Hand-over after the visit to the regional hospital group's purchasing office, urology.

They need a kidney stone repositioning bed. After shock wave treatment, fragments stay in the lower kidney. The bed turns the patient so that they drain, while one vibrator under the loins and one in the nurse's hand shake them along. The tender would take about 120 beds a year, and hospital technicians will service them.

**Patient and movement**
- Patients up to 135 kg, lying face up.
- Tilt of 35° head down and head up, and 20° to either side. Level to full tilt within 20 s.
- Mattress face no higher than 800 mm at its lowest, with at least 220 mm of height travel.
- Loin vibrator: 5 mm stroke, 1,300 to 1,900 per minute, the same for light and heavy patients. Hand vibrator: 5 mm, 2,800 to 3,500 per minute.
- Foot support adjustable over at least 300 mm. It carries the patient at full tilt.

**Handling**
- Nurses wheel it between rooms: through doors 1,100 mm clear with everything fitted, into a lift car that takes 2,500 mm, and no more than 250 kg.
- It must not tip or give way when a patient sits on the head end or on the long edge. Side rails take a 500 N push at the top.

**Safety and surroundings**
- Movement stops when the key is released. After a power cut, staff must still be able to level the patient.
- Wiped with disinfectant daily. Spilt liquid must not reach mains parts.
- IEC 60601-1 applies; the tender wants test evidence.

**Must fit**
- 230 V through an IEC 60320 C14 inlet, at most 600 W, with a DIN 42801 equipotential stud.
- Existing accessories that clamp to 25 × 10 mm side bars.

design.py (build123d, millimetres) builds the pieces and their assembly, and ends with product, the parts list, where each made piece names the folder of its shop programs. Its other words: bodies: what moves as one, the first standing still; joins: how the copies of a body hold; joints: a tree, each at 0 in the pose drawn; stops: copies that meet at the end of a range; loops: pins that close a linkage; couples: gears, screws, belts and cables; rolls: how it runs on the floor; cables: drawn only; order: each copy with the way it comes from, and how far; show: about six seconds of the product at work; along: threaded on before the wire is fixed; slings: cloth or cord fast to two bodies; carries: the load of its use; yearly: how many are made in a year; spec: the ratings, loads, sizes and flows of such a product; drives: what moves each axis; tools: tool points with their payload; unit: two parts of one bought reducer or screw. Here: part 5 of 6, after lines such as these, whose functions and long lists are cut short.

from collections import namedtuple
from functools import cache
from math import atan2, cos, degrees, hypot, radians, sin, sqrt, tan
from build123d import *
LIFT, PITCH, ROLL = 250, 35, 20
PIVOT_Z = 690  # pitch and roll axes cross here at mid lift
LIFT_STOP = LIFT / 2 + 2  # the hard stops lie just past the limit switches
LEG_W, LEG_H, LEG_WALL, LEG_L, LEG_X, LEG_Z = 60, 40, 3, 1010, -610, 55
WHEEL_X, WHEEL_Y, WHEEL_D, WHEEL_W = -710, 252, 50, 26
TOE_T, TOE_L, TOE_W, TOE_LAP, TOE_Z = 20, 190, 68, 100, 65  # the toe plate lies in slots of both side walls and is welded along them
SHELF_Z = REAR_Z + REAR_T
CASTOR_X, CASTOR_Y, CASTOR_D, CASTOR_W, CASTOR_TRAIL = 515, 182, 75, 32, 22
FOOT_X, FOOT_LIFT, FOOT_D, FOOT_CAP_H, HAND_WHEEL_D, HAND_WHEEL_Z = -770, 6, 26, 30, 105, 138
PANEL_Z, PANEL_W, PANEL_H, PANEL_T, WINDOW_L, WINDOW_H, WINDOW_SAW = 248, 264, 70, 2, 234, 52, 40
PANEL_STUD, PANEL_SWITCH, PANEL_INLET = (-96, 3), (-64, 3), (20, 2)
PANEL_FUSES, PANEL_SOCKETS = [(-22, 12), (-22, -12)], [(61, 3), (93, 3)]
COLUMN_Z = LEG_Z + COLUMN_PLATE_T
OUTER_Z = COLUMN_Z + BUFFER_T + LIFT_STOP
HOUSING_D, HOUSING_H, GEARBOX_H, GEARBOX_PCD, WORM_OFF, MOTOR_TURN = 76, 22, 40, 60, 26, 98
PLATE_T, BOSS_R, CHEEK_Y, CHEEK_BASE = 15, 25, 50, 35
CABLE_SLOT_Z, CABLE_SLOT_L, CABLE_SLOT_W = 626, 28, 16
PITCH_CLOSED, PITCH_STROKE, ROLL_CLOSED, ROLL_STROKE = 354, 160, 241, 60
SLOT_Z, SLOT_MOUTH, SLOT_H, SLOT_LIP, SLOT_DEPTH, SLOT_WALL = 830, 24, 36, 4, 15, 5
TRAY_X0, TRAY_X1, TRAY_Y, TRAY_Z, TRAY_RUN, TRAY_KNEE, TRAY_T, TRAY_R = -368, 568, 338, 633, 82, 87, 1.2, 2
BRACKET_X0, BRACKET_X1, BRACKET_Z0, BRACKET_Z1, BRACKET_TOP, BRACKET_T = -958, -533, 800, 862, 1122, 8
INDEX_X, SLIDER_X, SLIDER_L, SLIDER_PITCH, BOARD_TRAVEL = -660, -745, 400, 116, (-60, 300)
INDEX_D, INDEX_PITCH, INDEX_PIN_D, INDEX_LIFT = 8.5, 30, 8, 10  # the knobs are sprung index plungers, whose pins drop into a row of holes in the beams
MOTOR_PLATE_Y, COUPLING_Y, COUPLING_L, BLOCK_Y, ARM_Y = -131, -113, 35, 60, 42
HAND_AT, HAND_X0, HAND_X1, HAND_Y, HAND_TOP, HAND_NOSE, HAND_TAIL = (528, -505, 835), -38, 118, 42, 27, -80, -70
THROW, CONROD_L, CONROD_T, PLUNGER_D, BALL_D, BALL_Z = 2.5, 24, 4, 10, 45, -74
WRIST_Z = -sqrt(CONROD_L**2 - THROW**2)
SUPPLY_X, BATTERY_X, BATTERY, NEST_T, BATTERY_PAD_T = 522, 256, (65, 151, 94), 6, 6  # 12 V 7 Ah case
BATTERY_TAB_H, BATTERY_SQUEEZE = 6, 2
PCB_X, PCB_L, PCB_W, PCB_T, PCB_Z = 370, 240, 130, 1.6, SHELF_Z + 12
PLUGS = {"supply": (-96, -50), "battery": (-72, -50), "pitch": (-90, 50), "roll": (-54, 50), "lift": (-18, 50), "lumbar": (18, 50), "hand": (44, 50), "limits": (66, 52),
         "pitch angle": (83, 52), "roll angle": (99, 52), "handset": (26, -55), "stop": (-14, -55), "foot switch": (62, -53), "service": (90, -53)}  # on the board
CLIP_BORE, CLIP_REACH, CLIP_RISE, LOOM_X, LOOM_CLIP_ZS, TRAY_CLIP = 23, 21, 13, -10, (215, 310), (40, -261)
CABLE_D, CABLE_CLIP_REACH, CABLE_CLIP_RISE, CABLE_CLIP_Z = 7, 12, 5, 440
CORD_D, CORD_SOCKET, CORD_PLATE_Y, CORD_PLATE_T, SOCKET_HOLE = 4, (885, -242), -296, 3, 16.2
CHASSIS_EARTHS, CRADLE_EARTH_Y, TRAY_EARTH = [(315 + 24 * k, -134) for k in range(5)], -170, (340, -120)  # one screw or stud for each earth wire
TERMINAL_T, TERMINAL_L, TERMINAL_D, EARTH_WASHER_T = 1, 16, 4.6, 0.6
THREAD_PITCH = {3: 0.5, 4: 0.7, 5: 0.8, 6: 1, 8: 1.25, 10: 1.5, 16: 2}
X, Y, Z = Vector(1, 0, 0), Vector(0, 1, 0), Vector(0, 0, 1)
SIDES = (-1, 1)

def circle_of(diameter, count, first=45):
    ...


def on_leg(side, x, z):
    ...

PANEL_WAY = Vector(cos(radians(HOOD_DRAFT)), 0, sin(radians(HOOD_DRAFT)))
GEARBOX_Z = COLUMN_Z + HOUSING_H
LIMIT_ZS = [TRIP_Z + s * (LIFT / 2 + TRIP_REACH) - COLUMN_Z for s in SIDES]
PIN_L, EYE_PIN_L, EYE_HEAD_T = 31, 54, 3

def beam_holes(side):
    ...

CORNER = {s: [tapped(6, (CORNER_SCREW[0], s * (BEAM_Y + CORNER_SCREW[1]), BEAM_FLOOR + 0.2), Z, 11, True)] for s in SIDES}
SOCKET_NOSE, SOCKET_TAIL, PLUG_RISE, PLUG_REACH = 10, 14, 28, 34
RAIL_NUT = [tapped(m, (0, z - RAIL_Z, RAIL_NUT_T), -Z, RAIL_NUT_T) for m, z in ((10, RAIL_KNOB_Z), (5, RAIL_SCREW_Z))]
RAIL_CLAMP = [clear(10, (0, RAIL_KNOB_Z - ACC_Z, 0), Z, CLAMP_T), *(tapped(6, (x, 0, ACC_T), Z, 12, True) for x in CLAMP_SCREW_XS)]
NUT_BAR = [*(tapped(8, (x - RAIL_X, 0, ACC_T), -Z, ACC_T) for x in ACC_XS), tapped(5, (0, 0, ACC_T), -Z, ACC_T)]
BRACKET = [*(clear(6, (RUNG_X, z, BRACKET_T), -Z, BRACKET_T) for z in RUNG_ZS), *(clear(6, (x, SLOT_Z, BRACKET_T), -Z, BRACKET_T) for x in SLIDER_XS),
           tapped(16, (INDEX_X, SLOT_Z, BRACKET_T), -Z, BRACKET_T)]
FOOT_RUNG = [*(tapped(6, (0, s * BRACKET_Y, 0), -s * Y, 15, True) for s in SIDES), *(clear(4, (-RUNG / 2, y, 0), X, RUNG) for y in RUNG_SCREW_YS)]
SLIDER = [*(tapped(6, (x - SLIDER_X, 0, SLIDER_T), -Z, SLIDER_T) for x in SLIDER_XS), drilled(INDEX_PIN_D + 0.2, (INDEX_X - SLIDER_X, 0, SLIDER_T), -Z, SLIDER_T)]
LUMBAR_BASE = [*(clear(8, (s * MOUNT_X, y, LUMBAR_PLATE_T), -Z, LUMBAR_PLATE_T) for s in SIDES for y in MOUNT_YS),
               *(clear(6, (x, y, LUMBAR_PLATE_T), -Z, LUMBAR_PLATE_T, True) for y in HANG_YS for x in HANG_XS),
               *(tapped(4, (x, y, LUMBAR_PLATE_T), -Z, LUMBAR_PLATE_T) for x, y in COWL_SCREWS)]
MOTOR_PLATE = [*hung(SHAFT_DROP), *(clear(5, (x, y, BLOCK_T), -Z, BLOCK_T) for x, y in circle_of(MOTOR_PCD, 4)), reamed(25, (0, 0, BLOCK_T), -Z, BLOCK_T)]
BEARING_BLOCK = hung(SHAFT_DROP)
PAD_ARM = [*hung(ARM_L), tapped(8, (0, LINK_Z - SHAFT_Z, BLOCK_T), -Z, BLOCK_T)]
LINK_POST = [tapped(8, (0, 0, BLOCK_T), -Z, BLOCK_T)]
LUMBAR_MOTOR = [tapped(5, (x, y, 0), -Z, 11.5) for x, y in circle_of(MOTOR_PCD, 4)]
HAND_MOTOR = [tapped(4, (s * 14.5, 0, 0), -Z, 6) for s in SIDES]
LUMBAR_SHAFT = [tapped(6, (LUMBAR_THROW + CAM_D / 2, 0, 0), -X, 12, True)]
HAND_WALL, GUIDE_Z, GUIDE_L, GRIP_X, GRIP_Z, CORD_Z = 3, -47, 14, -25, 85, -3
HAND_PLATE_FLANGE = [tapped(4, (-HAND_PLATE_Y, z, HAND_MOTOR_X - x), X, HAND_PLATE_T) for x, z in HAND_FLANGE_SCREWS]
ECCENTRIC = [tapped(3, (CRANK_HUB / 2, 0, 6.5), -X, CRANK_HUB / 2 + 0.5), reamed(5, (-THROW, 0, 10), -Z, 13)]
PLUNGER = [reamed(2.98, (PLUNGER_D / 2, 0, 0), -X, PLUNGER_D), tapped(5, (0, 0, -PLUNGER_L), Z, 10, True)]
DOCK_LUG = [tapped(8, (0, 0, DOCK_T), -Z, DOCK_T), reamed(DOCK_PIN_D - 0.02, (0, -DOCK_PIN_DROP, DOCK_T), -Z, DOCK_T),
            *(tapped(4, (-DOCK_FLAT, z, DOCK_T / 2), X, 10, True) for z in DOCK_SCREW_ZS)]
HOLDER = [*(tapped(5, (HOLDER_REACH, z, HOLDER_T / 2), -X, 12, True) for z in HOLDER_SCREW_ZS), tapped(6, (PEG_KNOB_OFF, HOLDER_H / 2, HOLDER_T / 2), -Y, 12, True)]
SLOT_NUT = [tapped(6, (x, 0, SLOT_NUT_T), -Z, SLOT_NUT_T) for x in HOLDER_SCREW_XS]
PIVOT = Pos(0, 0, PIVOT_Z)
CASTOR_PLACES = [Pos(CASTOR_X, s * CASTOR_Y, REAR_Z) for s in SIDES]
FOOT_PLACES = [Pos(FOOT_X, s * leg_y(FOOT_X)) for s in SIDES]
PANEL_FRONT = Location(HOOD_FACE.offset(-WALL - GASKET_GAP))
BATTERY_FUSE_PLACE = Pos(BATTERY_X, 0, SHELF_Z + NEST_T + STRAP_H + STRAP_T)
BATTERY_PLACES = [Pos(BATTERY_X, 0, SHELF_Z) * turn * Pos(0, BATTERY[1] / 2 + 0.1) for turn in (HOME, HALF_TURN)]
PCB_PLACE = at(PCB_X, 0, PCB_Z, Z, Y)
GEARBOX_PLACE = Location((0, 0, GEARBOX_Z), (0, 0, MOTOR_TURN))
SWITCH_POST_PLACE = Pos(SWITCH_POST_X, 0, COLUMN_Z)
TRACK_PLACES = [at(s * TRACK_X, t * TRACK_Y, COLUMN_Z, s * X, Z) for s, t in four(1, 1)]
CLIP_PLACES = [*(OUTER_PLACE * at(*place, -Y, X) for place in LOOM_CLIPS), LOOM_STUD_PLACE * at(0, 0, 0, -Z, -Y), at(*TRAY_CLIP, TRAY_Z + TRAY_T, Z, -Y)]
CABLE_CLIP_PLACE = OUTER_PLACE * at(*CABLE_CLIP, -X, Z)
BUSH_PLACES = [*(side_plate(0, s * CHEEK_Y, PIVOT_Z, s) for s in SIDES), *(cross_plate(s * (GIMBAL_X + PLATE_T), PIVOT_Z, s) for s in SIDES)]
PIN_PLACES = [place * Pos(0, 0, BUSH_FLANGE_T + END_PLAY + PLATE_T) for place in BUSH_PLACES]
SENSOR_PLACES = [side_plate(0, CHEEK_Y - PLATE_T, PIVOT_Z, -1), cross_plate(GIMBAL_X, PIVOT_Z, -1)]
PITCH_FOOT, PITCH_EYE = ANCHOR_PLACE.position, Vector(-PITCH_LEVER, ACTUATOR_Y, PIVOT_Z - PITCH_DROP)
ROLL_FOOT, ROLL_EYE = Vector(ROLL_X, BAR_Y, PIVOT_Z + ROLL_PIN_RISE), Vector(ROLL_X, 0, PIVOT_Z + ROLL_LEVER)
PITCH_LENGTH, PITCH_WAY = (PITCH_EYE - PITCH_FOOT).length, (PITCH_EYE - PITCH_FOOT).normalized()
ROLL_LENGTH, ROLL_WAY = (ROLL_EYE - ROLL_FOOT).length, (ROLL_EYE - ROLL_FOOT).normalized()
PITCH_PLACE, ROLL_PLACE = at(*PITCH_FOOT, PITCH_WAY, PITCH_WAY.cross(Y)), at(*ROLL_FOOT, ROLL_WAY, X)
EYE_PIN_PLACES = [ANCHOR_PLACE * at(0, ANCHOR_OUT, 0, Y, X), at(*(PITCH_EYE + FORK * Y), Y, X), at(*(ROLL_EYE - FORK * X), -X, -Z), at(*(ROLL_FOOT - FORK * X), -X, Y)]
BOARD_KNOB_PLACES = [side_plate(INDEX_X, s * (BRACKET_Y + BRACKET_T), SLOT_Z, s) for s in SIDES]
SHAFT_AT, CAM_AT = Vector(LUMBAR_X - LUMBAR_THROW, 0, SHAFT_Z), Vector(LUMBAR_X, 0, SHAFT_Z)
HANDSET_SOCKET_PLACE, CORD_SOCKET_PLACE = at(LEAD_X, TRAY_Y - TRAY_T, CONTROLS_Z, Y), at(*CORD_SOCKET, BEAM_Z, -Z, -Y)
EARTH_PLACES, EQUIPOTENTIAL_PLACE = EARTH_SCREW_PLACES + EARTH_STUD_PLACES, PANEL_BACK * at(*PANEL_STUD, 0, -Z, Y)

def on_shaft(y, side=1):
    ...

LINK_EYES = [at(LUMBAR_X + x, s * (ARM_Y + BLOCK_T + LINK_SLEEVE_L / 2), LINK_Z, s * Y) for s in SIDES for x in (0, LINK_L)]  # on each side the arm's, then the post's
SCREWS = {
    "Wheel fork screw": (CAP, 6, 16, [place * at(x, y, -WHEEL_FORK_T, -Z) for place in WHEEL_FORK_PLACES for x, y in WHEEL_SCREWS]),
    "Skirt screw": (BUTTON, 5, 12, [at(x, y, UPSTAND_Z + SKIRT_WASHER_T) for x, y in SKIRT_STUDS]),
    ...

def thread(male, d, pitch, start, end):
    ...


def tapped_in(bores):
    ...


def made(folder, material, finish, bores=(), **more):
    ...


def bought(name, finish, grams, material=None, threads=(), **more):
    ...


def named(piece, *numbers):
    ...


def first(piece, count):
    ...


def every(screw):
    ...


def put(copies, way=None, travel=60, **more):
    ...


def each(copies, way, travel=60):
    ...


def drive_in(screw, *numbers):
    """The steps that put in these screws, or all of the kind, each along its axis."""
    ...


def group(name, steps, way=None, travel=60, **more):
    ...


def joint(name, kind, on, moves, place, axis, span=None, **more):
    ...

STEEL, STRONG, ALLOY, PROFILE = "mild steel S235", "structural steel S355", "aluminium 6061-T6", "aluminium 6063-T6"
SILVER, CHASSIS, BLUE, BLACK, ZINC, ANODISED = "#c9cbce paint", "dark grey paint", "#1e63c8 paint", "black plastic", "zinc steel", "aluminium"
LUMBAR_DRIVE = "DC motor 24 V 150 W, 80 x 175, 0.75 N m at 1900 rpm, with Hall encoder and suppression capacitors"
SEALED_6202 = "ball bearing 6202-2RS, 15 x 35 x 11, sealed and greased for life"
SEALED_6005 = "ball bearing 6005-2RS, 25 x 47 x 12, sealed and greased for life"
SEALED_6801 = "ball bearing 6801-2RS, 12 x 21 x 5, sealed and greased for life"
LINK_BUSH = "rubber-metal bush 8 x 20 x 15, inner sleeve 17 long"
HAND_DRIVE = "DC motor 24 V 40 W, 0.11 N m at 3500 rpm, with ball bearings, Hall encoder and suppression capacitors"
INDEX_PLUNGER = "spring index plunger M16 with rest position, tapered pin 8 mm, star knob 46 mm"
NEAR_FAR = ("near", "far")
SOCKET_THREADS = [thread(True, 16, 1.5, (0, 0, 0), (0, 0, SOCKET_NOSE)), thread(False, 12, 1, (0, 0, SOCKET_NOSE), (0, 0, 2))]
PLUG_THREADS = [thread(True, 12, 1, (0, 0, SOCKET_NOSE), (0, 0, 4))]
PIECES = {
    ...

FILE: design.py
    "Handset plug": bought("angled plug M12, 12 poles, keyed, with coupling screw and cord grip, IP67", "#b9babc plastic", 16, "PA6", PLUG_THREADS),
    "Socket nut": bought("panel nut M16x1.5", "nickel", 3, "brass", [thread(False, 16, 1.5, (0, 0, 0), (0, 0, 3))]),
    "Near side beam": made("near_side_beam", PROFILE, ANODISED, beam_holes(-1)),
    "Far side beam": made("far_side_beam", PROFILE, ANODISED, beam_holes(1)),
    "Left corner": made("left_corner", "aluminium A356", ANODISED, CORNER[1]),
    "Right corner": made("right_corner", "aluminium A356", ANODISED, CORNER[-1]),
    "Corner seal": made("corner_seal", "rubber EPDM", "black rubber"),
    "Handle": made("handle", "stainless steel 304", "stainless steel"),
    "End rail": made("end_rail", PROFILE, ANODISED),
    "Deck": made("deck", "phenolic laminate", "#6b6f76 plastic"),
    "Mattress": made("mattress", "foam", "#27479a plastic"),
    "Pillow": made("pillow", "foam", "#c3dfe0 plastic"),
    "Hook-and-loop tape": bought("self-adhesive hook-and-loop tape 50 mm, both halves", "black fabric", 14, "fabric"),
    "Safety belt": bought("two-part patient safety belt 80 mm, halves 600 and 950 long, with hook-and-loop closure", "#5b7fc7 fabric", 200, "fabric"),
    "Belt plate": made("belt_plate", "stainless steel 304", "stainless steel"),
    "Guard bar": made("guard_bar", ALLOY, ANODISED),
    "Guard post": made("guard_post", "stainless steel 304", "stainless steel"),
    "Nut bar": made("nut_bar", STEEL, ZINC, NUT_BAR),
    "Bar spacer": made("bar_spacer", ALLOY, ANODISED),
    "Accessory bar": made("accessory_bar", "stainless steel 1.4462", "stainless steel"),  # duplex, for the push on the side rail
    "Free bar": made("free_bar", "stainless steel 1.4462", "stainless steel"),
    "Rail clamp": made("rail_clamp", ALLOY, BLUE, RAIL_CLAMP),
    "Side rail": made("side_rail", "ABS", "#d8d8da plastic"),
    "Rail nut": made("rail_nut", "stainless steel 304", "stainless steel", RAIL_NUT),
    "Rail knob": bought("star knob DIN 6336, 58 mm, stud M10x50", BLACK, 73, "PA6", [thread(True, 10, 1.5, (0, 0, 0), (0, 0, -50))]),
    "Slider": made("slider", "brass C360", "brass", SLIDER),
    "Footboard bracket": made("footboard_bracket", ALLOY, ANODISED, BRACKET),
    "Rung": made("rung", ALLOY, ANODISED, FOOT_RUNG),
    "Footboard": made("footboard", "ABS", "#0f3a9e plastic"),
    "Footboard insert": {"bought": "INSERT M4x8"},
    "Index sleeve": bought(INDEX_PLUNGER, "stainless steel", 28, "stainless steel", [thread(True, 16, 2, (0, 0, 0), (0, 0, 0.5 - BRACKET_T))]),
    "Footboard knob": bought(INDEX_PLUNGER, "#7fb0e0 plastic", 38, "steel"),
    "Lumbar base": made("lumbar_base", STEEL, ZINC, LUMBAR_BASE),
    "Lumbar plate": made("lumbar_plate", ALLOY, ANODISED),
    "Lumbar pad": made("lumbar_pad", "foam", "#27479a plastic"),
    "Lumbar motor plate": made("lumbar_motor_plate", ALLOY, ANODISED, MOTOR_PLATE),
    "Lumbar motor": bought(LUMBAR_DRIVE, "#3a3c40 paint", 2700, "steel", tapped_in(LUMBAR_MOTOR)),
    "Lumbar armature": bought(LUMBAR_DRIVE, "steel", 1300, "steel"),
    "Coupling": bought("clamp-type jaw coupling 30 x 35, bores 12 and 15, 7.5 N m", ANODISED, 45, "aluminium"),
    "Lumbar shaft": made("lumbar_shaft", "steel C45", "steel", LUMBAR_SHAFT),
    "Bearing block": made("bearing_block", ALLOY, ANODISED, BEARING_BLOCK),
    "Shaft bearing outer ring": bought(SEALED_6202, "steel", 29, "steel"),
    "Shaft bearing inner ring": bought(SEALED_6202, "steel", 16, "steel"),
    "Pad arm": made("pad_arm", ALLOY, ANODISED, PAD_ARM),
    "Arm bearing outer ring": bought(SEALED_6005, "steel", 50, "steel"),
    "Arm bearing inner ring": bought(SEALED_6005, "steel", 30, "steel"),
    "Link post": made("link_post", STEEL, ZINC, LINK_POST),
    "Pad link": made("pad_link", STEEL, ZINC),
    "Link bush": bought(LINK_BUSH, "black rubber", 9, "steel"),
    "Link sleeve": bought(LINK_BUSH, "steel", 9, "steel"),
    "Counterweight": made("counterweight", STEEL, ZINC),
    "Weight guard": made("weight_guard", "steel DC01", ZINC),
    "Outer vibrator shell": made("outer_vibrator_shell", "PA12", "#b9babc paint"),
    "Inner vibrator shell": made("inner_vibrator_shell", "PA12", "#b9babc paint"),
    "Shell screw": {"bought": "TAPPING 2.9x13"},
    "Hand motor plate": made("hand_motor_plate", STEEL, ZINC, HAND_PLATE_FLANGE),
    "Hand motor": bought(HAND_DRIVE, ZINC, 220, "steel", tapped_in(HAND_MOTOR)),
    "Hand armature": bought(HAND_DRIVE, "steel", 120, "steel"),
    "Motor O-ring": {"bought": "ORING 42x3"},
    "Eccentric": made("eccentric", "alloy steel 42CrMo4", "steel", ECCENTRIC),
    "Crank bearing inner ring": bought(SEALED_6801, "steel", 2, "steel"),
    "Crank bearing outer ring": bought(SEALED_6801, "steel", 4, "steel"),
    "Conrod": made("conrod", "phosphor bronze", "bronze"),
    "Plunger": made("plunger", "alloy steel 42CrMo4", "steel", PLUNGER),
    "Wrist pin": {"bought": "ISO2338 3x8"},
    "Plunger bush": made("plunger_bush", "phosphor bronze", "bronze"),
    "Ball head": bought("percussion ball head 45 mm, silicone on an M5 stud", "#2b4ea0 rubber", 40, "silicone", [thread(True, 5, 0.8, (0, 0, 0), (0, 0, 8))]),
    "Cord grommet": bought("strain and bend relief for a 12 mm hole and a 4 mm cord", "black rubber", 4, "rubber"),
    "Socket plate": made("socket_plate", "stainless steel 304", "stainless steel"),
    "Vibrator socket": bought("panel socket M12, 5 poles, 4 A, keyed, rear mounting, IP67", "nickel", 18, "brass", SOCKET_THREADS),
    "Vibrator plug": bought("angled plug M12, 5 poles, 4 A, keyed, with coupling screw and cord grip, IP67", "#b9babc plastic", 16, "PA6", PLUG_THREADS),
    "Dock lug": made("dock_lug", ALLOY, "black paint", DOCK_LUG),
    "Dock pin": {"bought": "ISO2338 8x24"},
    "Holder": made("holder", ALLOY, BLUE, HOLDER),
    "Holder knob": bought("star knob DIN 6336, 40 mm, stud M8x40", BLACK, 33, "PA6", [thread(True, 8, 1.25, (0, 0, 0), (0, 0, -40))]),
    "Holder knob nut": {"bought": "ISO7040 M8"},  # on the stud's tip: the knob loosens by two turns and stays with the vibrator
    "Cord peg": bought("taper knob 16 x 26, stud M6x10", BLACK, 8, "PA6", [thread(True, 6, 1, (0, 0, 0), (0, 0, -10))]),
    "Holder plate": made("holder_plate", ALLOY, BLUE),
    "Slot nut": made("slot_nut", STEEL, ZINC, SLOT_NUT),
    **{name: {"bought": f"{standard} M{m}x{length}" + " with nylon locking patch" * (name != "Earth screw")} for name, (standard, m, length, _) in SCREWS.items()},
}

BODIES = {
    "base": ["Bed plate-1"],
    **{f"{side} castor": [f"Castor fork-{k}", f"Castor pedal-{k}"] for k, side in enumerate(NEAR_FAR, 1)},  # the pedal rocks and brakes the wheel
    **{f"{side} castor wheel": [f"Castor wheel-{k}"] for k, side in enumerate(NEAR_FAR, 1)},
    **{f"{side} leg wheel": [f"Leg wheel-{k}"] for k, side in enumerate(NEAR_FAR, 1)},
    **{f"{side} screw foot": [f"Foot stem-{k}", f"Hand wheel-{k}", f"Foot cap-{k}"] for k, side in enumerate(NEAR_FAR, 1)},
    "lift screw": ["Lift screw-1", "Worm wheel-1", "Thrust bearing inner ring-1", "Lock nut-1", "Stop collar-1", "Stop collar screw-1"],
    "carriage": ["Outer tube-1", *first("Guide block", 8), *first("Guide shim", 4), "Lift nut-1", "Thrust flange-1", "Thrust tube-1", "Thrust cap-1",
                 "Trip magnet-1", *first("Loom clip", 2), "Cable clip-1", *named("Clip screw", 1, 2, 4), "Anchor-1", "Eye pin-1", "Eye pin screw-1", "Head plate-1", *first("Cheek", 2),
                 "Edge trim-1", *first("Pivot bush", 2), "Angle sensor-1", *first("Sensor screw", 2),
                 *(c for s in ("Guide block screw", "Lift nut screw", "Head screw", "Thrust screw", "Anchor screw", "Anchor bolt") for c in every(s))],
    "gimbal": [*first("Gimbal side", 2), "Gimbal end-1", "Gimbal arm-1", *first("Pitch lug", 2), *first("Roll lever", 2), *named("Pivot bush", 3, 4), *first("Pivot pin", 2),
               *first("Pivot pin screw", 4), "Sensor magnet-1", "Angle sensor-2", *named("Sensor screw", 3, 4), *named("Eye pin", 2, 3), *named("Eye pin screw", 2, 3)],
    "pitch actuator": ["Pitch actuator-1"], "pitch rod": ["Pitch rod-1"], "roll actuator": ["Roll actuator-1"], "roll rod": ["Roll rod-1"],
    "top": [*(f"{piece}-1" for piece in ("Tray", "Tray trim", "Tray clip nut", "Stop button", "Stop button nut", "Handset", "Handset stop", "Handset socket", "Handset plug", "Cradle tie",
                                         "Near side beam", "Far side beam", "Deck", "Mattress", "Pillow", "Safety belt", "Guard bar", "Lumbar base", "Lumbar motor plate", "Lumbar motor",
                                         "Weight guard", "Outer vibrator shell", "Inner vibrator shell", "Hand motor plate", "Hand motor", "Motor O-ring", "Plunger bush", "Cord grommet",
                                         "Socket plate", "Vibrator socket", "Vibrator plug", "Dock lug", "Dock pin", "Holder", "Holder knob", "Holder knob nut", "Cord peg",
                                         "Holder plate", "Slot nut")),
            *(c for piece in ("Cradle plate", "Roll lug", "Cradle bar", "Mount bar", "Bellows strip", "Left corner", "Right corner", "Handle", "End rail", "Belt plate", "Guard post", "Free bar",
                              "Accessory bar", "Rail clamp", "Side rail", "Rail nut", "Rail knob", "Bearing block", "Shaft bearing outer ring", "Link post", "Socket nut") for c in first(piece, 2)),
            *(c for piece in ("Tray hanger", "Corner seal", "Nut bar", "Shell screw") for c in first(piece, 4)), *first("Bar spacer", 8), *first("Hook-and-loop tape", 5), *named("Link sleeve", 2, 4), *named("Link screw", 2, 4),
            *named("Pivot pin", 3, 4), *named("Pivot pin screw", 5, 6, 7, 8), "Sensor magnet-2", "Eye pin-4", "Eye pin screw-4", "Loom clip-4", "Bellows flange-2",
            *named("Earth screw", 6, 7), *named("Earth terminal", 6, 7, 9), *named("Earth washer", 6, 7, 9), "Protective earth stud-2", "Protective earth nut-2",
            *(c for s in ("Strip screw", "Tray clip screw", "Cradle bolt", "Tray screw", "Corner screw", "Deck screw", "Belt screw", "Guard screw", "Slide stop", "Nut bar screw", "Bar bolt",
                          "Clamp screw", "Rail screw", "Lumbar base screw", "Hanging screw", "Lumbar motor screw", "Weight guard screw", "Hand motor screw", "Hand plate screw",
                          "Socket plate screw", "Dock screw", "Holder screw", "Holder plate screw") for c in every(s))],
    "footboard": ["Footboard-1", *first("Footboard insert", 6), *first("Rung", 3), *first("Footboard bracket", 2), *first("Slider", 2), *first("Index sleeve", 2),
                  *every("Bracket screw"), *every("Footboard screw")],
    **{f"{side} footboard knob": [f"Footboard knob-{k}"] for k, side in enumerate(NEAR_FAR, 1)},
    "lumbar rotor": ["Lumbar armature-1", "Coupling-1", "Lumbar shaft-1", *first("Shaft bearing inner ring", 2), *first("Arm bearing inner ring", 2), "Counterweight-1", "Weight screw-1"],
    "lumbar pad": ["Lumbar plate-1", "Lumbar pad-1", *first("Pad arm", 2), *first("Arm bearing outer ring", 2), *named("Link sleeve", 1, 3), *named("Link screw", 1, 3), *every("Lumbar plate screw")],
    **{f"{side} pad link": [f"Pad link-{k}", *named("Link bush", 2 * k - 1, 2 * k)] for k, side in enumerate(NEAR_FAR, 1)},
    "hand rotor": ["Hand armature-1", "Eccentric-1", "Eccentric screw-1", "Crank bearing inner ring-1"],
    "conrod": ["Conrod-1", "Crank bearing outer ring-1"],
    "plunger": ["Plunger-1", "Wrist pin-1", "Ball head-1"],
}

# The welds are MAG fillets. Handles and end rails float in their sockets until the corners stand in the beams; then their epoxy sets.
JOINS = [
    *([f"Leg tube-{k}", other, "weld"] for k in (1, 2) for other in ("Bed plate-1", "Rear plate-1", f"Toe plate-{k}", f"Post-{k}", f"Post-{k + 2}")),
    *([post, "Collar-1", "weld"] for post in (*first("Post", 4), "Loom stud-1")),
    *([stud, "Rear plate-1", "weld"] for stud in first("Skirt stud", 4)),
    *(pair for k in (1, 2) for pair in (
        [f"Leg cushion-{k}", f"Leg tube-{k}", "glue"], [f"Hand wheel-{k}", f"Foot stem-{k}", "press"], [f"Foot cap-{k}", f"Foot stem-{k}", "press"], [f"Foot neck-{k}", "Skirt-1", "glue"],
        [f"Lift buffer-{k}", "Column plate-1", "glue"], [f"Cheek-{k}", "Head plate-1", "weld"], [f"Pivot bush-{k}", f"Cheek-{k}", "press"],
        [f"Gimbal side-{k}", "Gimbal end-1", "weld"], [f"Gimbal side-{k}", "Gimbal arm-1", "weld"], [f"Pitch lug-{k}", "Gimbal arm-1", "weld"],
        [f"Sensor magnet-{k}", f"Pivot pin-{2 * k}", "glue"], ["Cradle tie-1", f"Cradle plate-{k}", "weld"], [f"Roll lug-{k}", "Cradle tie-1", "weld"],
        [f"Shaft bearing outer ring-{k}", f"Bearing block-{k}", "press"], [f"Shaft bearing inner ring-{k}", "Lumbar shaft-1", "press"],
        [f"Arm bearing outer ring-{k}", f"Pad arm-{k}", "press"], [f"Arm bearing inner ring-{k}", "Lumbar shaft-1", "press"], [f"Link post-{k}", "Lumbar base-1", "weld"],
        *([bush, f"Pad link-{k}", "press"] for bush in named("Link bush", 2 * k - 1, 2 * k)),
        *([f"{bar}-{k}", f"{hand} corner-{k}", "glue"] for bar in ("Handle", "End rail") for hand in ("Left", "Right")),
        *([f"{a}-{k}", f"{b}-{j}", "weld"] for j in (1, 2) for a, b in (("Cradle plate", "Cradle bar"), ("Roll lever", "Gimbal side"), ("Mount bar", "Cradle bar"))),
        *([f"Tray hanger-{j}", f"Cradle bar-{k}", "weld"] for j in (k, k + 2)))),
    ["Protective earth stud-1", "Connector panel-1", "press"], ["Protective earth stud-2", "Tray-1", "press"], *(["Panel gasket-1", other, "glue"] for other in ("Connector panel-1", "Hood-1")),
    *([insert, "Footboard-1", "press"] for insert in first("Footboard insert", 6)),  # melted in with a hot tip
    ["Battery pad-1", "Battery strap-1", "glue"], ["Battery fuse-1", "Battery strap-1", "glue"], ["Mains switch-1", "Connector panel-1", "snap"], ["Mains inlet-1", "Connector panel-1", "snap"],
    ["Thrust bearing outer ring-1", "Bearing housing-1", "press"], ["Thrust bearing inner ring-1", "Lift screw-1", "press"],
    ["Thrust tube-1", "Thrust flange-1", "weld"], ["Thrust tube-1", "Thrust cap-1", "weld"], ["Trip magnet-1", "Outer tube-1", "glue"],
    ["Pivot bush-3", "Gimbal arm-1", "press"], ["Pivot bush-4", "Gimbal end-1", "press"], ["Cradle tie-1", "Cradle bar-2", "weld"], ["Tray trim-1", "Tray-1", "glue"],
    ["Handset-1", "Tray-1", "magnet"], ["Lumbar pad-1", "Lumbar plate-1", "glue"],
    *([f"Hook-and-loop tape-{k}", other, "glue"] for k in range(1, 6) for other in ("Mattress-1", "Deck-1" if k < 5 else "Pillow-1")),
    ["Coupling-1", "Lumbar armature-1", "clamp"], ["Coupling-1", "Lumbar shaft-1", "clamp"], ["Wrist pin-1", "Plunger-1", "press"],
    ["Crank bearing outer ring-1", "Conrod-1", "glue"], ["Crank bearing inner ring-1", "Eccentric-1", "glue"], ["Dock pin-1", "Dock lug-1", "press"],
    ["Plunger bush-1", "Inner vibrator shell-1", "glue"],
]

# A screw foot runs from the floor up to the toe plate; it goes on 3 mm past the floor and jacks its leg up, until the hand wheel meets the neck
FOOT_TURNS = [360 * rise / THREAD_PITCH[16] for rise in (-FOOT_LIFT, TOE_Z - FOOT_LIFT - FOOT_CAP_H)]
# The controller couples the three ranges, to keep 50 mm between top and base: raised, it allows all of the pitch, or 33 degrees foot down at full roll; lowered, 18, or 10 at full roll
# Nearer than 120 mm it moves at a third of its speed, on a lower current limit.
JOINTS = [
    joint("lift", "slide", "base", "carriage", (0, 0, OUTER_Z), Z, (-LIFT_STOP, LIFT_STOP)),
    joint("pitch", "hinge", "carriage", "gimbal", PIVOT.position, Y, (-PITCH, PITCH)),
    joint("side tilt", "hinge", "gimbal", "top", PIVOT.position, X, (-ROLL, ROLL)),
    joint("lift screw", "hinge", "base", "lift screw", (0, 0, GEARBOX_Z), Z),
    joint("pitch actuator swing", "hinge", "carriage", "pitch actuator", PITCH_FOOT, Y),
    joint("pitch stroke", "slide", "pitch actuator", "pitch rod", PITCH_EYE, PITCH_WAY, (PITCH_CLOSED - PITCH_LENGTH, PITCH_CLOSED + PITCH_STROKE - PITCH_LENGTH)),
    joint("roll actuator swing", "hinge", "top", "roll actuator", ROLL_FOOT, X),
    joint("roll stroke", "slide", "roll actuator", "roll rod", ROLL_EYE, ROLL_WAY, (ROLL_CLOSED - ROLL_LENGTH, ROLL_CLOSED + ROLL_STROKE - ROLL_LENGTH)),
    joint("lumbar vibrator", "hinge", "top", "lumbar rotor", SHAFT_AT, Y),
    joint("lumbar pad", "hinge", "lumbar rotor", "lumbar pad", CAM_AT, Y),
    joint("hand vibrator", "hinge", "top", "hand rotor", HAND_AT, X),
    joint("conrod", "hinge", "hand rotor", "conrod", Vector(HAND_AT) + THROW * Y, X),
    joint("plunger", "slide", "top", "plunger", Vector(HAND_AT) + GUIDE_Z * Z, Z, (-CONROD_L - THROW - WRIST_Z, THROW - CONROD_L - WRIST_Z)),
    joint("footboard", "slide", "top", "footboard", (SLIDER_X, 0, SLOT_Z), X, BOARD_TRAVEL, holds_by=["Footboard knob-1", "Near side beam-1"],
          after={f"{side} footboard knob": INDEX_LIFT for side in NEAR_FAR}),
    *(j for k, (s, side) in enumerate(zip(SIDES, NEAR_FAR)) for j in (
        joint(f"{side} footboard knob", "slide", "footboard", f"{side} footboard knob", BOARD_KNOB_PLACES[k].position, s * Y, (0, INDEX_LIFT),
              holds_by=[f"Index sleeve-{k + 1}", f"Footboard knob-{k + 1}"]),
        joint(f"{side} pad link", "hinge", "top", f"{side} pad link", LINK_EYES[2 * k + 1].position, Y),
        joint(f"{side} screw foot", "screw", "base", f"{side} screw foot", FOOT_PLACES[k].position + TOE_Z * Z, Z, FOOT_TURNS, pitch=THREAD_PITCH[16]),
        joint(f"{side} castor", "hinge", "base", f"{side} castor", CASTOR_PLACES[k].position, Z),
        joint(f"{side} castor wheel", "hinge", f"{side} castor", f"{side} castor wheel", (CASTOR_X + CASTOR_TRAIL, s * CASTOR_Y, CASTOR_D / 2), Y),
        joint(f"{side} leg wheel", "hinge", "base", f"{side} leg wheel", (WHEEL_X, s * WHEEL_Y, WHEEL_D / 2), Y))),
]


def along(place):
    return place.z_axis.direction


CHASSIS_STEPS = [put("Bed plate-1"), *each([*first("Leg tube", 2), "Rear plate-1", *first("Skirt stud", 4), *first("Post", 4), "Collar-1"], Z, 60), put("Loom stud-1", -Z),
                 *(put(f"Toe plate-{k}", -on_leg(s, LEG_X, 0).x_axis.direction, TOE_LAP + 10) for k, s in zip((1, 2), SIDES))]
SCREW_STEPS = [
    put(["Lift screw-1", "Lift nut-1"]), put("Stop collar-1", Z, 20), *drive_in("Stop collar screw"),
    *group("thrust tube", [put("Thrust flange-1"), put("Thrust tube-1", Z), put("Thrust cap-1", Z)], Z, 200), *drive_in("Lift nut screw"),
    put(["Lift motor-1", "Worm wheel-1"], -Z, 100), put(["Thrust bearing outer ring-1", "Thrust bearing inner ring-1"], -Z, 40), put("Lock nut-1", -Z, 20)]
TUBE_STEPS = [
    put("Inner tube-1"), *(put(f"Guide rail-{k}", along(place), 20) for k, place in enumerate(TRACK_PLACES, 1)), *drive_in("Guide rail screw"),
    *each(first("Guide block", 8), Z, 280), put("Outer tube-1", Z, 280), *each(first("Guide shim", 4), -Z, 150), *drive_in("Guide block screw")]
HEAD_STEPS = [put("Head plate-1"), *each(first("Cheek", 2), Z), *(put(f"Pivot bush-{k + 1}", along(BUSH_PLACES[k]), 20) for k in (0, 1)), put("Edge trim-1", -Y, 25),
              put("Angle sensor-1", Z), *drive_in("Sensor screw", 1, 2)]
GIMBAL_STEPS = [put("Gimbal arm-1"), *each(first("Gimbal side", 2), X), put("Gimbal end-1", X), *each(first("Pitch lug", 2), -X), *each(first("Roll lever", 2), Z),
                *(put(f"Pivot bush-{k + 1}", along(BUSH_PLACES[k]), 20) for k in (2, 3)), put("Angle sensor-2", -Z), *drive_in("Sensor screw", 3, 4)]


def pivot_pin(k, *further):
    way = along(PIN_PLACES[k - 1])
    path = [list(move) for move in ((PIN_L + 3) * way, *further)]
    steps = group(f"pivot pin {k}", [put(f"Pivot pin-{k}"), put(f"Sensor magnet-{k // 2}", -way, 10)], path=path) if k % 2 == 0 else [put(f"Pivot pin-{k}", path=path)]
    return [*steps, *drive_in("Pivot pin screw", 2 * k - 1, 2 * k)]


def eye_pin(k, *further):
    way = along(EYE_PIN_PLACES[k - 1])
    return [put(f"{piece}-{k}", path=[list(move) for move in ((EYE_PIN_L + 6) * way, *further)]) for piece in ("Eye pin", "Eye pin screw")]

def earth(*numbers):
    """The steps that lay these earth wires' terminals and lock washers on."""
    return [put(f"Earth {piece}-{k}", along(EARTH_PLACES[k - 1]), 15) for k in numbers for piece in ("terminal", "washer")]


COLUMN_STEPS = [
    put("Column plate-1"), put("Bearing housing-1", Z), *each(first("Lift buffer", 2), Z), *group("lift screw", SCREW_STEPS, Z), *drive_in("Gearbox screw"),
    *group("tubes", TUBE_STEPS, Z, 560), *drive_in("Inner tube screw"), *group("column head", HEAD_STEPS, Z), *drive_in("Head screw"), *drive_in("Thrust screw"),
    put("Trip magnet-1", X), put("Anchor-1", Y), *drive_in("Anchor screw"), *drive_in("Anchor bolt"),
    *each(first("Loom clip", 2), -Y), put("Cable clip-1", -X), *drive_in("Clip screw", 1, 2, 4),
    *group("limit switches", [put("Switch post-1"), *each(first("Limit switch", 2), -X), *drive_in("Limit switch screw")], X), *drive_in("Switch post screw"),
    *group("gimbal", GIMBAL_STEPS, Z, 100), *pivot_pin(1), *pivot_pin(2),
    put(["Pitch actuator-1", "Pitch rod-1"], -X, 250), *eye_pin(1), *eye_pin(2)]
PANEL_STEPS = [
    put("Connector panel-1"),
    *each(["Protective earth stud-1", "Mains switch-1", "Mains inlet-1", *first("Fuse holder", 2), *first("Socket", 2), "Earth stud-1", "Panel gasket-1"], PANEL_WAY, 40), *earth(8),
    *each([*first("Panel nut", 4), "Equipotential terminal-1", "Equipotential washer-1", "Earth nut-1", "Protective earth nut-1"], -PANEL_WAY, 40)]
ROTOR_STEPS = [
    put("Lumbar shaft-1"), put("Counterweight-1", Y, 90), *drive_in("Weight screw"),
    *(step for bearing, seat in (("Arm", "Pad arm"), ("Shaft", "Bearing block")) for k, s in zip((1, 2), SIDES)
      for step in (put([f"{bearing} bearing outer ring-{k}", f"{bearing} bearing inner ring-{k}"], s * Y), put(f"{seat}-{k}", s * Y))),
    put("Coupling-1", -Y, 30),
    *group("lumbar motor", [put(["Lumbar motor-1", "Lumbar armature-1"]), put("Lumbar motor plate-1", Y, 40), *drive_in("Lumbar motor screw")], -Y, 30),
    *group("lumbar base", [put("Lumbar base-1"), *each(first("Link post", 2), Z)], Z), *drive_in("Hanging screw"),
    *(step for k, s in zip((1, 2), SIDES) for step in group(f"pad link {k}", [put(f"Pad link-{k}"), *(put([f"Link bush-{j}", f"Link sleeve-{j}"], s * Y, 20) for j in (2 * k - 1, 2 * k))], s * Y)),
    *drive_in("Link screw"), put("Weight guard-1", -Z, 140), *drive_in("Weight guard screw")]
CRADLE_STEPS = [
    put("Cradle plate-1"), put("Cradle tie-1", X), put("Cradle plate-2", X), *each(first("Roll lug", 2), -Z), *each(first("Cradle bar", 2), Z), *each(first("Mount bar", 2), -Z),
    *each(first("Tray hanger", 4), -Z)]
CRANK_STEPS = [
    put(["Hand motor-1", "Hand armature-1"]), put("Motor O-ring-1", X, 30), put("Hand motor plate-1", -X, 30), *drive_in("Hand motor screw"),
    put("Eccentric-1", -X, 20), *drive_in("Eccentric screw"),
    *group("plunger", [put("Conrod-1"), put(["Crank bearing outer ring-1", "Crank bearing inner ring-1"], -X, 10), put("Plunger-1", -Z, 20), put("Wrist pin-1", X, 15),
                       put("Plunger bush-1", -Z, 30), put("Ball head-1", -Z, 15)], -X, 30)]
HAND_STEPS = [
    put("Inner vibrator shell-1"), *group("dock lug", [put("Dock lug-1"), put("Dock pin-1", -X, 20), put("Holder knob-1", -X, 45), put("Holder knob nut-1", X, 15)], Y),
    *drive_in("Dock screw"), *group("crank", CRANK_STEPS, -Y), *drive_in("Hand plate screw"), put("Cord grommet-1", -Y, 20),
    put("Outer vibrator shell-1", -Y), *each(first("Shell screw", 4), Y)]
BEAMS = {-1: "Near side beam-1", 1: "Far side beam-1"}

ORDER = [
    *group("chassis", CHASSIS_STEPS),
    *(step for k in (1, 2) for step in (put([f"Castor {part}-{k}" for part in ("stem", "fork", "pedal", "wheel")], -Z, 30), put(f"Castor nut-{k}", Z, 30),
                                        put([f"Wheel fork-{k}", f"Leg wheel-{k}"], -X, 120), put(f"Leg cushion-{k}", Z))),
    *drive_in("Wheel fork screw"), put("Loom clip-3", -Z), *drive_in("Clip screw", 3),
    *group("column", COLUMN_STEPS, Z, 320), *drive_in("Column bolt"),
    put("Power supply-1", Z), *drive_in("Supply screw"), put("Battery nest-1", Z), *each(first("Battery", 2), Z, 120),
    *group("battery strap", [put("Battery strap-1"), put("Battery pad-1", -Z, 100)], Z, 120), *drive_in("Strap screw"), put("Battery fuse-1", Z),
    *earth(1, 2, 3, 4, 5), *drive_in("Earth screw", 1, 2, 3, 4, 5), *each(first("Standoff", 6), Z), put("Controller board-1", Z), *drive_in("Board screw"),
    put("Skirt-1", Z, 700), *each([*first("Skirt sleeve", 4), *first("Skirt washer", 4)], Z), *drive_in("Skirt screw"),
    *(step for k in (1, 2) for step in (put(f"Foot neck-{k}", Z), *group(f"screw foot {k}", [put(f"Foot stem-{k}"), put(f"Hand wheel-{k}", Z)], Z, 140), put(f"Foot cap-{k}", -Z, 30))),
    put("Column cover-1", Z, 560),
    *group("hood", [put("Hood-1"), *group("panel", PANEL_STEPS, path=[[-40, 0, 0], [0, 0, -120]]),
                    *each(first("Panel sleeve", 2), PANEL_WAY), *drive_in("Panel screw"), *each(first("Panel screw nut", 2), -PANEL_WAY, 20)], X, 480),
    put(["Bellows-1", *first("Bellows flange", 2)], Z, 520), put("Bellows frame-1", Y, 240), put("Bellows frame-2", -Y, 240), *drive_in("Frame screw"),
    *group("tray", [put("Tray-1"), put("Protective earth stud-2", -Z, 20), *earth(9), put("Protective earth nut-2", Z, 20), put("Stop button-1", Y), put("Stop button nut-1", -Y),
                    put("Handset socket-1", -Y, 20), put("Socket nut-1", Y, 20), put("Tray trim-1", Z)], Z, 200),
    put("Bellows strip-1", Y, 240), put("Bellows strip-2", -Y, 240), *drive_in("Strip screw"),
    put("Loom clip-4", Z), *drive_in("Tray clip screw"), put("Tray clip nut-1", Z, 20),
    put(["Roll actuator-1", "Roll rod-1"], Z, 100), *eye_pin(3),
    *group("cradle", CRADLE_STEPS, Z, 160), *pivot_pin(3), *pivot_pin(4, 70 * X, 160 * Z), *eye_pin(4, 42 * Y, 120 * Z), *drive_in("Tray screw"),
    *group("lumbar vibrator", ROTOR_STEPS, path=[[0, 0, 5], [0, 60, 0], [0, 0, 160]]), *drive_in("Lumbar base screw"), put("Lumbar plate-1", Z), *drive_in("Lumbar plate screw"),
    *earth(6, 7), *drive_in("Earth screw", 6, 7),
    *(step for k, s in zip((1, 2), SIDES) for step in group(f"beam {k}", [
        put(BEAMS[s]), put(f"Nut bar-{k}", X, 900), *drive_in("Nut bar screw", k), *each(named("Bar spacer", 2 * k - 1, 2 * k), s * Y),
        *group(f"rail clamp {k}", [put(f"Rail clamp-{k}"), put(f"Accessory bar-{k}", -s * Y), *drive_in("Clamp screw", *range(4 * k - 3, 4 * k + 1))], s * Y),
        *drive_in("Bar bolt", 2 * k - 1, 2 * k),
        put(f"Nut bar-{k + 2}", X, 300), *drive_in("Nut bar screw", k + 2), *each(named("Bar spacer", 2 * k + 3, 2 * k + 4), s * Y),
        put(f"Free bar-{k}", s * Y), *drive_in("Bar bolt", 2 * k + 3, 2 * k + 4), put(f"Slider-{k}", -X, 540), *drive_in("Slide stop", 2 * k - 1, 2 * k)], Z)),
    *drive_in("Cradle bolt"), put("Slot nut-1", X, 520),
    *(step for k, s in zip((1, 2), (1, -1)) for step in group(f"end {k}", [
        put(f"Left corner-{k}"), put(f"Handle-{k}", -s * Y), put(f"End rail-{k}", -s * Y), put(f"Right corner-{k}", -s * Y),
        *each(named("Corner seal", 2 * k - 1, 2 * k), -s * X)], s * X)),
    *drive_in("Corner screw"), *each(first("Guard post", 2), -Z), put("Guard bar-1", -Z), *drive_in("Guard screw"),
    put("Socket plate-1", -Z), *drive_in("Socket plate screw"), put("Vibrator socket-1", Z), put("Socket nut-2", -Z, 20),
    put("Deck-1", Z, 100), *drive_in("Deck screw"), put("Lumbar pad-1", Z), *each(first("Hook-and-loop tape", 4), Z), put("Mattress-1", Z, 120),
    put("Hook-and-loop tape-5", Z), put("Pillow-1", Z),
    put("Safety belt-1", Z), *each(first("Belt plate", 2), Z), *drive_in("Belt screw"),
    *group("footboard", [put("Footboard-1"), *each(first("Footboard insert", 6), -X, 15), *each(first("Rung", 3), -X), *drive_in("Footboard screw"), put("Footboard bracket-1", -Y), put("Footboard bracket-2", Y),
                         *drive_in("Bracket screw", 1, 2, 3, 6, 7, 8)], Z, 100),
    *drive_in("Bracket screw", 4, 5, 9, 10),
    *(step for k, s in zip((1, 2), SIDES) for step in (
        put([f"Index sleeve-{k}", f"Footboard knob-{k}"], s * Y, 40),
        *group(f"side rail {k}", [put(f"Side rail-{k}"), put(f"Rail nut-{k}", -s * Y, 30), *drive_in("Rail screw", k)], Z, 100), put(f"Rail knob-{k}", s * Y, 55))),
    *group("holder", [put("Holder plate-1"), put("Holder-1", -Y), *drive_in("Holder screw"), put("Cord peg-1", Z, 20)], -Y), *drive_in("Holder plate screw"),
    *group("hand vibrator", HAND_STEPS, Z, 100), put("Vibrator plug-1", -Z, 20), put(["Handset-1", "Handset stop-1"], Y), put("Handset plug-1", Y, 20),
]


def cable(d, finish, *runs):
    """A cable through runs of points, each run (body, point, point, ...); it passes each point midway between the directions of the legs before and after it."""
    marks = [(body, Vector(point)) for body, *points in runs for point in points]
    ways = tangents([point for _, point in marks])
    return {"d": d, "finish": finish, "through": [[body, [round(v, 1) for v in point], [round(v, 3) for v in way]] for (body, point), way in zip(marks, ways)]}


def tangents(points):
    legs = [(b - a).normalized() for a, b in zip(points, points[1:])]
    return [(before + after).normalized() for before, after in zip([legs[0], *legs], [*legs, legs[-1]])]


def lead(place, point, way, length=20):
    """A terminal on a placed piece, and the point that its lead leaves toward."""
    return [(place * Pos(Vector(point) + way * reach)).position for reach in (0, length)]


def plug(name, aside=0):
    u, v = PLUGS[name]
    return lead(PCB_PLACE, (u + aside, v, PCB_T), Z, 45)


def behind(part, depth, x=0, y=0):
    return lead(PANEL_FRONT, (part[0] + x, part[1] + y, -depth), -Z, 10)


def on_supply(y):
    return [(SUPPLY_X - 85, y, SHELF_Z + 68), *lead(Pos(SUPPLY_X, 0, SHELF_Z), (-44, y, 35), Z)[::-1]]


def drip_loop(y):
    """A mains lead hangs down before it climbs to its terminal on the supply."""
    return [*((SUPPLY_X + x, y, SHELF_Z + z) for x, z in ((-86, 66), (-84, 44), (-74, 33), (-64, 44), (-63, 57), (-54, 66))), *on_supply(y)[1:]]


def on_terminal(place):
    return lead(place, (TERMINAL_L, 0, TERMINAL_D / 2), X, 8)


def on_chassis(k):
    """An earth wire comes down to its own screw in the chassis."""
    x, y = CHASSIS_EARTHS[k]
    return (x, y - 24, SHELF_Z + 70), (x, y - 38, SHELF_Z + 20), *on_terminal(EARTH_PLACES[k])[::-1]


def behind_socket(place, length):
    return lead(place, (0, 0, -SOCKET_TAIL), -Z, length)[::-1]


def on_plug(place):
    return lead(place, (PLUG_REACH, 0, PLUG_RISE), X, 15)


def on_battery(k, pole):
    return lead(BATTERY_PLACES[k], (22 * pole, 62, BATTERY[2] + BATTERY_TAB_H), Z, 12)


def slack(y, z):
    """A loop in a lead of the connector panel: the hood slides off, and its plugs are reached, before the lead goes taut."""
    return (390, y, z), (325, y, z + 4), (298, y + 12, z - 22), (325, y + 24, z - 48), (385, y + 24, z - 52)


CLIP_EYES = [(place * Pos(-CLIP_REACH, 0, CLIP_RISE)).position for place in CLIP_PLACES]
CABLE_EYE = (CABLE_CLIP_PLACE * Pos(-CABLE_CLIP_REACH, 0, CABLE_CLIP_RISE)).position
# The loom: over the batteries, through a hanging loop, up the near face of the column, and in a free arch beside the pitch axis to the floor of the tray.
# The loop is 385 long between its clips; at a radius of three diameters, full lift takes 351 of that.
TRUNK = [*(("base", Vector(p)) for p in ((290, -105, 252), CLIP_EYES[2] + 20 * X, CLIP_EYES[2] - 6 * X, (160, -103, 255), (104, -95, 222), (56, -88, 209))),
         *(("carriage", Vector(p)) for p in ((9, -80, 229), (LOOM_X, -75, 276), *(clip + rise * Z for clip in CLIP_EYES[:2] for rise in (-20, 8, 20)), (-14, -100, 620))),
         ("gimbal", Vector(-34, -140, 684)),
         *(("top", Vector(p)) for p in ((-44, -195, 692), (-22, -234, 660), CLIP_EYES[3] - 20 * X, CLIP_EYES[3] + 20 * X, CLIP_EYES[3] + 80 * X))]
LAY = [*circle_of(15, 8, 0), (0, 0)]  # nine cables side by side


def strand(k, count=len(TRUNK)):
    """The runs of one cable of the loom, up to the point at which it leaves."""
    across, runs = Z, []
    for (body, point), way in zip(TRUNK[:count], tangents([point for _, point in TRUNK])):
        across = (across - way * across.dot(way)).normalized()
        runs.append((body, point + across * LAY[k][0] + way.cross(across) * LAY[k][1]))
    return runs


def through_cheek(x):
    """From the loom over the column head, and through the near cheek's slot."""
    return (x, -CHEEK_Y - 28, CABLE_SLOT_Z - 22), (x, -CHEEK_Y - 14, CABLE_SLOT_Z - 2), (x, -CHEEK_Y, CABLE_SLOT_Z), (x, PLATE_T - CHEEK_Y + 4, CABLE_SLOT_Z)


def across_tray(x):
    """On the tray's floor to its far side, beyond the opening."""
    floor = TRAY_Z + 8
    return (x - 45, -225, floor + 2), (x, -170, floor), (x, -120, floor), (x, 120, floor), (x, 170, floor)


def to_loom(name, y):
    """From a plug to the start of the loom."""
    start, rise = plug(name)
    return "base", start, rise, ((rise.X + 340) / 2, y, 215)


COIL = [(743, -450, 738), (770, -422, 694), (808, -390, 677), (853, -358, 698), (874, -334, 734)]
HANDSET_COIL = [(-250, 360, 688), (-160, 350, 658), (-50, 350, 648), (80, 350, 660), (180, 350, 692)]
LIVE, NEUTRAL, EARTHED, PLUS, GREY = "#7a4a22 plastic", "#2a62c9 plastic", "#7fae2a plastic", "#c0281e plastic", "#77797d plastic"

# Rails. Mains 230 V 3 A: inlet with filter, two fuses T 5 A, double-pole switch, supply.
#   Earth: inlet, supply, panel, cradle and equipotential stud each have a wire to a screw of their own in the chassis; a further wire bonds the tray to the cradle.
#   24 V 25 A from the supply (4 mm2), through a 30 A fuse on the board. 5 V 1 A from a converter on the board. With the mains switch off, all is dead.
#   Two 12 V 7 Ah batteries, with a 25 A fuse between them, level the top after a power failure: relay K2 connects them only while the handset's battery key is held
#   and the mains is off, so that they feed nothing at rest. The supply's third core charges them through a 2 A fuse and a diode.
#   24 V for the motors lies behind relay K1, which closes on a precharged rail; the rail is measured, so that a welded contact is found.
#   The stop buttons on tray and handset lie in series, twice: one contact of each breaks K1's coil, the other the coils of all reversing relays.
# Drives. Lift 14 A, pitch 10 A, roll 8 A at peak, one axis at a time: each has a fuse and two reversing relays, which short its motor at rest; a MOSFET switch ramps it, and a shunt reads its current.
#   The controller stops an axis when its key is let go, and backs it off when its current jumps or passes the peak; each cable carries 2 x 1.5 mm2 and the feedback.
#   The lift's wrap spring and the actuators' screws hold without power. Lumbar vibrator 8 A, hand vibrator 2.5 A: each a fuse, a MOSFET with a free-wheel diode, and a Hall input. The lumbar one pauses while the lift runs.
# Inputs. The lift's two limit switches are closed at rest and feed its relays' coils: an open switch or a broken wire bars that direction.
#   The lift's potentiometer and two angle sensors: analogue. Foot switch socket: digital. Handset and service socket: RS232. Each has its plug in PLUGS and its cable below.
CABLES = [
    *(cable(2.5, colour, ("base", *behind(PANEL_INLET, 30, -7, s * 4), (405, 0, PANEL_Z + s * 10), *behind(fuse, 32)[::-1])) for s, fuse, colour in zip((1, -1), PANEL_FUSES, (LIVE, NEUTRAL))),
    *(cable(2.5, colour, ("base", *lead(PANEL_FRONT, (fuse[0] - 5, fuse[1], -26), -X, 6), (416, -44, PANEL_Z + s * 12), *behind(PANEL_SWITCH, 24, 5, s * 9)[::-1]))
      for s, fuse, colour in zip((1, -1), PANEL_FUSES, (LIVE, NEUTRAL))),
    *(cable(2.5, colour, ("base", *behind(PANEL_SWITCH, 24, -5, s * 9), *slack(y - 24, 262 + 3 * s), (420, y, 196), *drip_loop(y))) for s, y, colour in ((1, -50, LIVE), (-1, -60, NEUTRAL))),
    cable(3, EARTHED, ("base", *behind(PANEL_INLET, 30, 6), *slack(10, 262), (412, -30, 200), (400, -110, 195), *on_chassis(3))),
    cable(3, EARTHED, ("base", *on_terminal(EARTH_PLACES[7]), (436, -86, 234), (414, -100, 246), *slack(-124, 258), (392, -125, 200), *on_chassis(2))),
    cable(3, EARTHED, ("base", *on_terminal(EQUIPOTENTIAL_PLACE), (434, -98, 284), *slack(-104, 264), (405, -100, 208), (375, -135, 205), *on_chassis(1))),
    cable(3, EARTHED, ("base", *drip_loop(-38)[::-1], (425, -70, 196), (414, -125, 196), *on_chassis(4))),
    *(cable(4, colour, ("base", *plug("supply", aside), (425, y - 60, 176 + aside), *on_supply(y))) for aside, y, colour in ((-5.7, 20, PLUS), (0, 32, BLACK), (5.7, 44, PLUS))),
    cable(4, PLUS, ("base", *plug("battery", -3), (390, -40, 205), (340, 90, 235), (295, 135, 238), *on_battery(0, 1)[::-1])),
    cable(4, BLACK, ("base", *plug("battery", 3), (385, -120, 205), (330, -150, 225), (295, -142, 232), *on_battery(1, -1)[::-1])),
    *(cable(4, PLUS, ("base", *on_battery(k, -s), (238, s * 115, 230), *lead(BATTERY_FUSE_PLACE, (0, s * 18, 7), s * Y)[::-1])) for k, s in enumerate((1, -1))),
    *(cable(4, GREY, ("base", *behind(socket, 16), *slack(socket[0] - 6, 262), *plug(name)[::-1])) for name, socket in zip(("foot switch", "service"), PANEL_SOCKETS)),
    cable(7, GREY, ("base", *plug("lift"), (300, -24, 222), (240, -45, 232), (200, -90, 205), (180, -132, 145), (125, -138, 110),
                    *lead(GEARBOX_PLACE, (-148, WORM_OFF - 31.5, GEARBOX_H / 2), -Y, 40)[::-1])),
    *(cable(1.6, colour, ("base", *plug("limits", 2.5 * s + t), (300, 60 + 4 * s + t, 222), (215, 56 + 4 * s + t, 232), Vector(bend) + t * Y, (110, 42, COLUMN_Z + z + 2 * t),
                          *lead(SWITCH_POST_PLACE, (-4, 15, z + 2 * t), Y, 12)[::-1]))
      for s, z, bend in zip(SIDES, LIMIT_ZS, ((162, 48, 142), (160, 50, 290))) for t, colour in ((-1.25, LIVE), (1.25, NEUTRAL))),
    cable(CABLE_D, GREY, to_loom("pitch", -95), *strand(0, 11),
          ("carriage", (-36, -76, 466), (-78, -72, 464), (-97, -48, 438), CABLE_EYE - 15 * Y, CABLE_EYE + 15 * Y, (-98, 62, 408), (-102, 98, 335), (-82, 108, 294)),
          ("pitch actuator", *lead(PITCH_PLACE, (38, 0, 83), X, 22)[::-1])),
    cable(3, GREY, to_loom("pitch angle", -10), *strand(1, 14), ("carriage", *through_cheek(4), (2, 12, CABLE_SLOT_Z + 8), *lead(SENSOR_PLACES[0], (0, -14, 6), -Y, 22)[::-1])),
    cable(3, GREY, to_loom("roll angle", 0), *strand(3, 14), ("carriage", *through_cheek(-4), (-8, -4, CABLE_SLOT_Z + 20)),
          ("gimbal", (-2, -2, PIVOT_Z - 10), *lead(SENSOR_PLACES[1], (0, 0, 11), Z, 28)[::-1])),
    cable(CABLE_D, GREY, to_loom("roll", -75), *strand(2), ("top", *across_tray(232), (190, 215, 672), (135, 200, 730)), ("roll actuator", *lead(ROLL_PLACE, (32, 0, 83), X, 25)[::-1])),
    cable(CABLE_D, GREY, to_loom("lumbar", -45), *strand(8), ("top", (148, -252, 660), (164, -276, 690), *lead(on_shaft(MOTOR_PLATE_Y), (40, 0, -155), X, 20)[::-1])),
    cable(CORD_D, BLACK, to_loom("hand", -30), *strand(4),
          ("top", (300, -240, 646), (520, -232, 690), (610, -234, 755), (670, -235, 780), (800, -238, 788), (866, -241, 792), *behind_socket(CORD_SOCKET_PLACE, 5))),
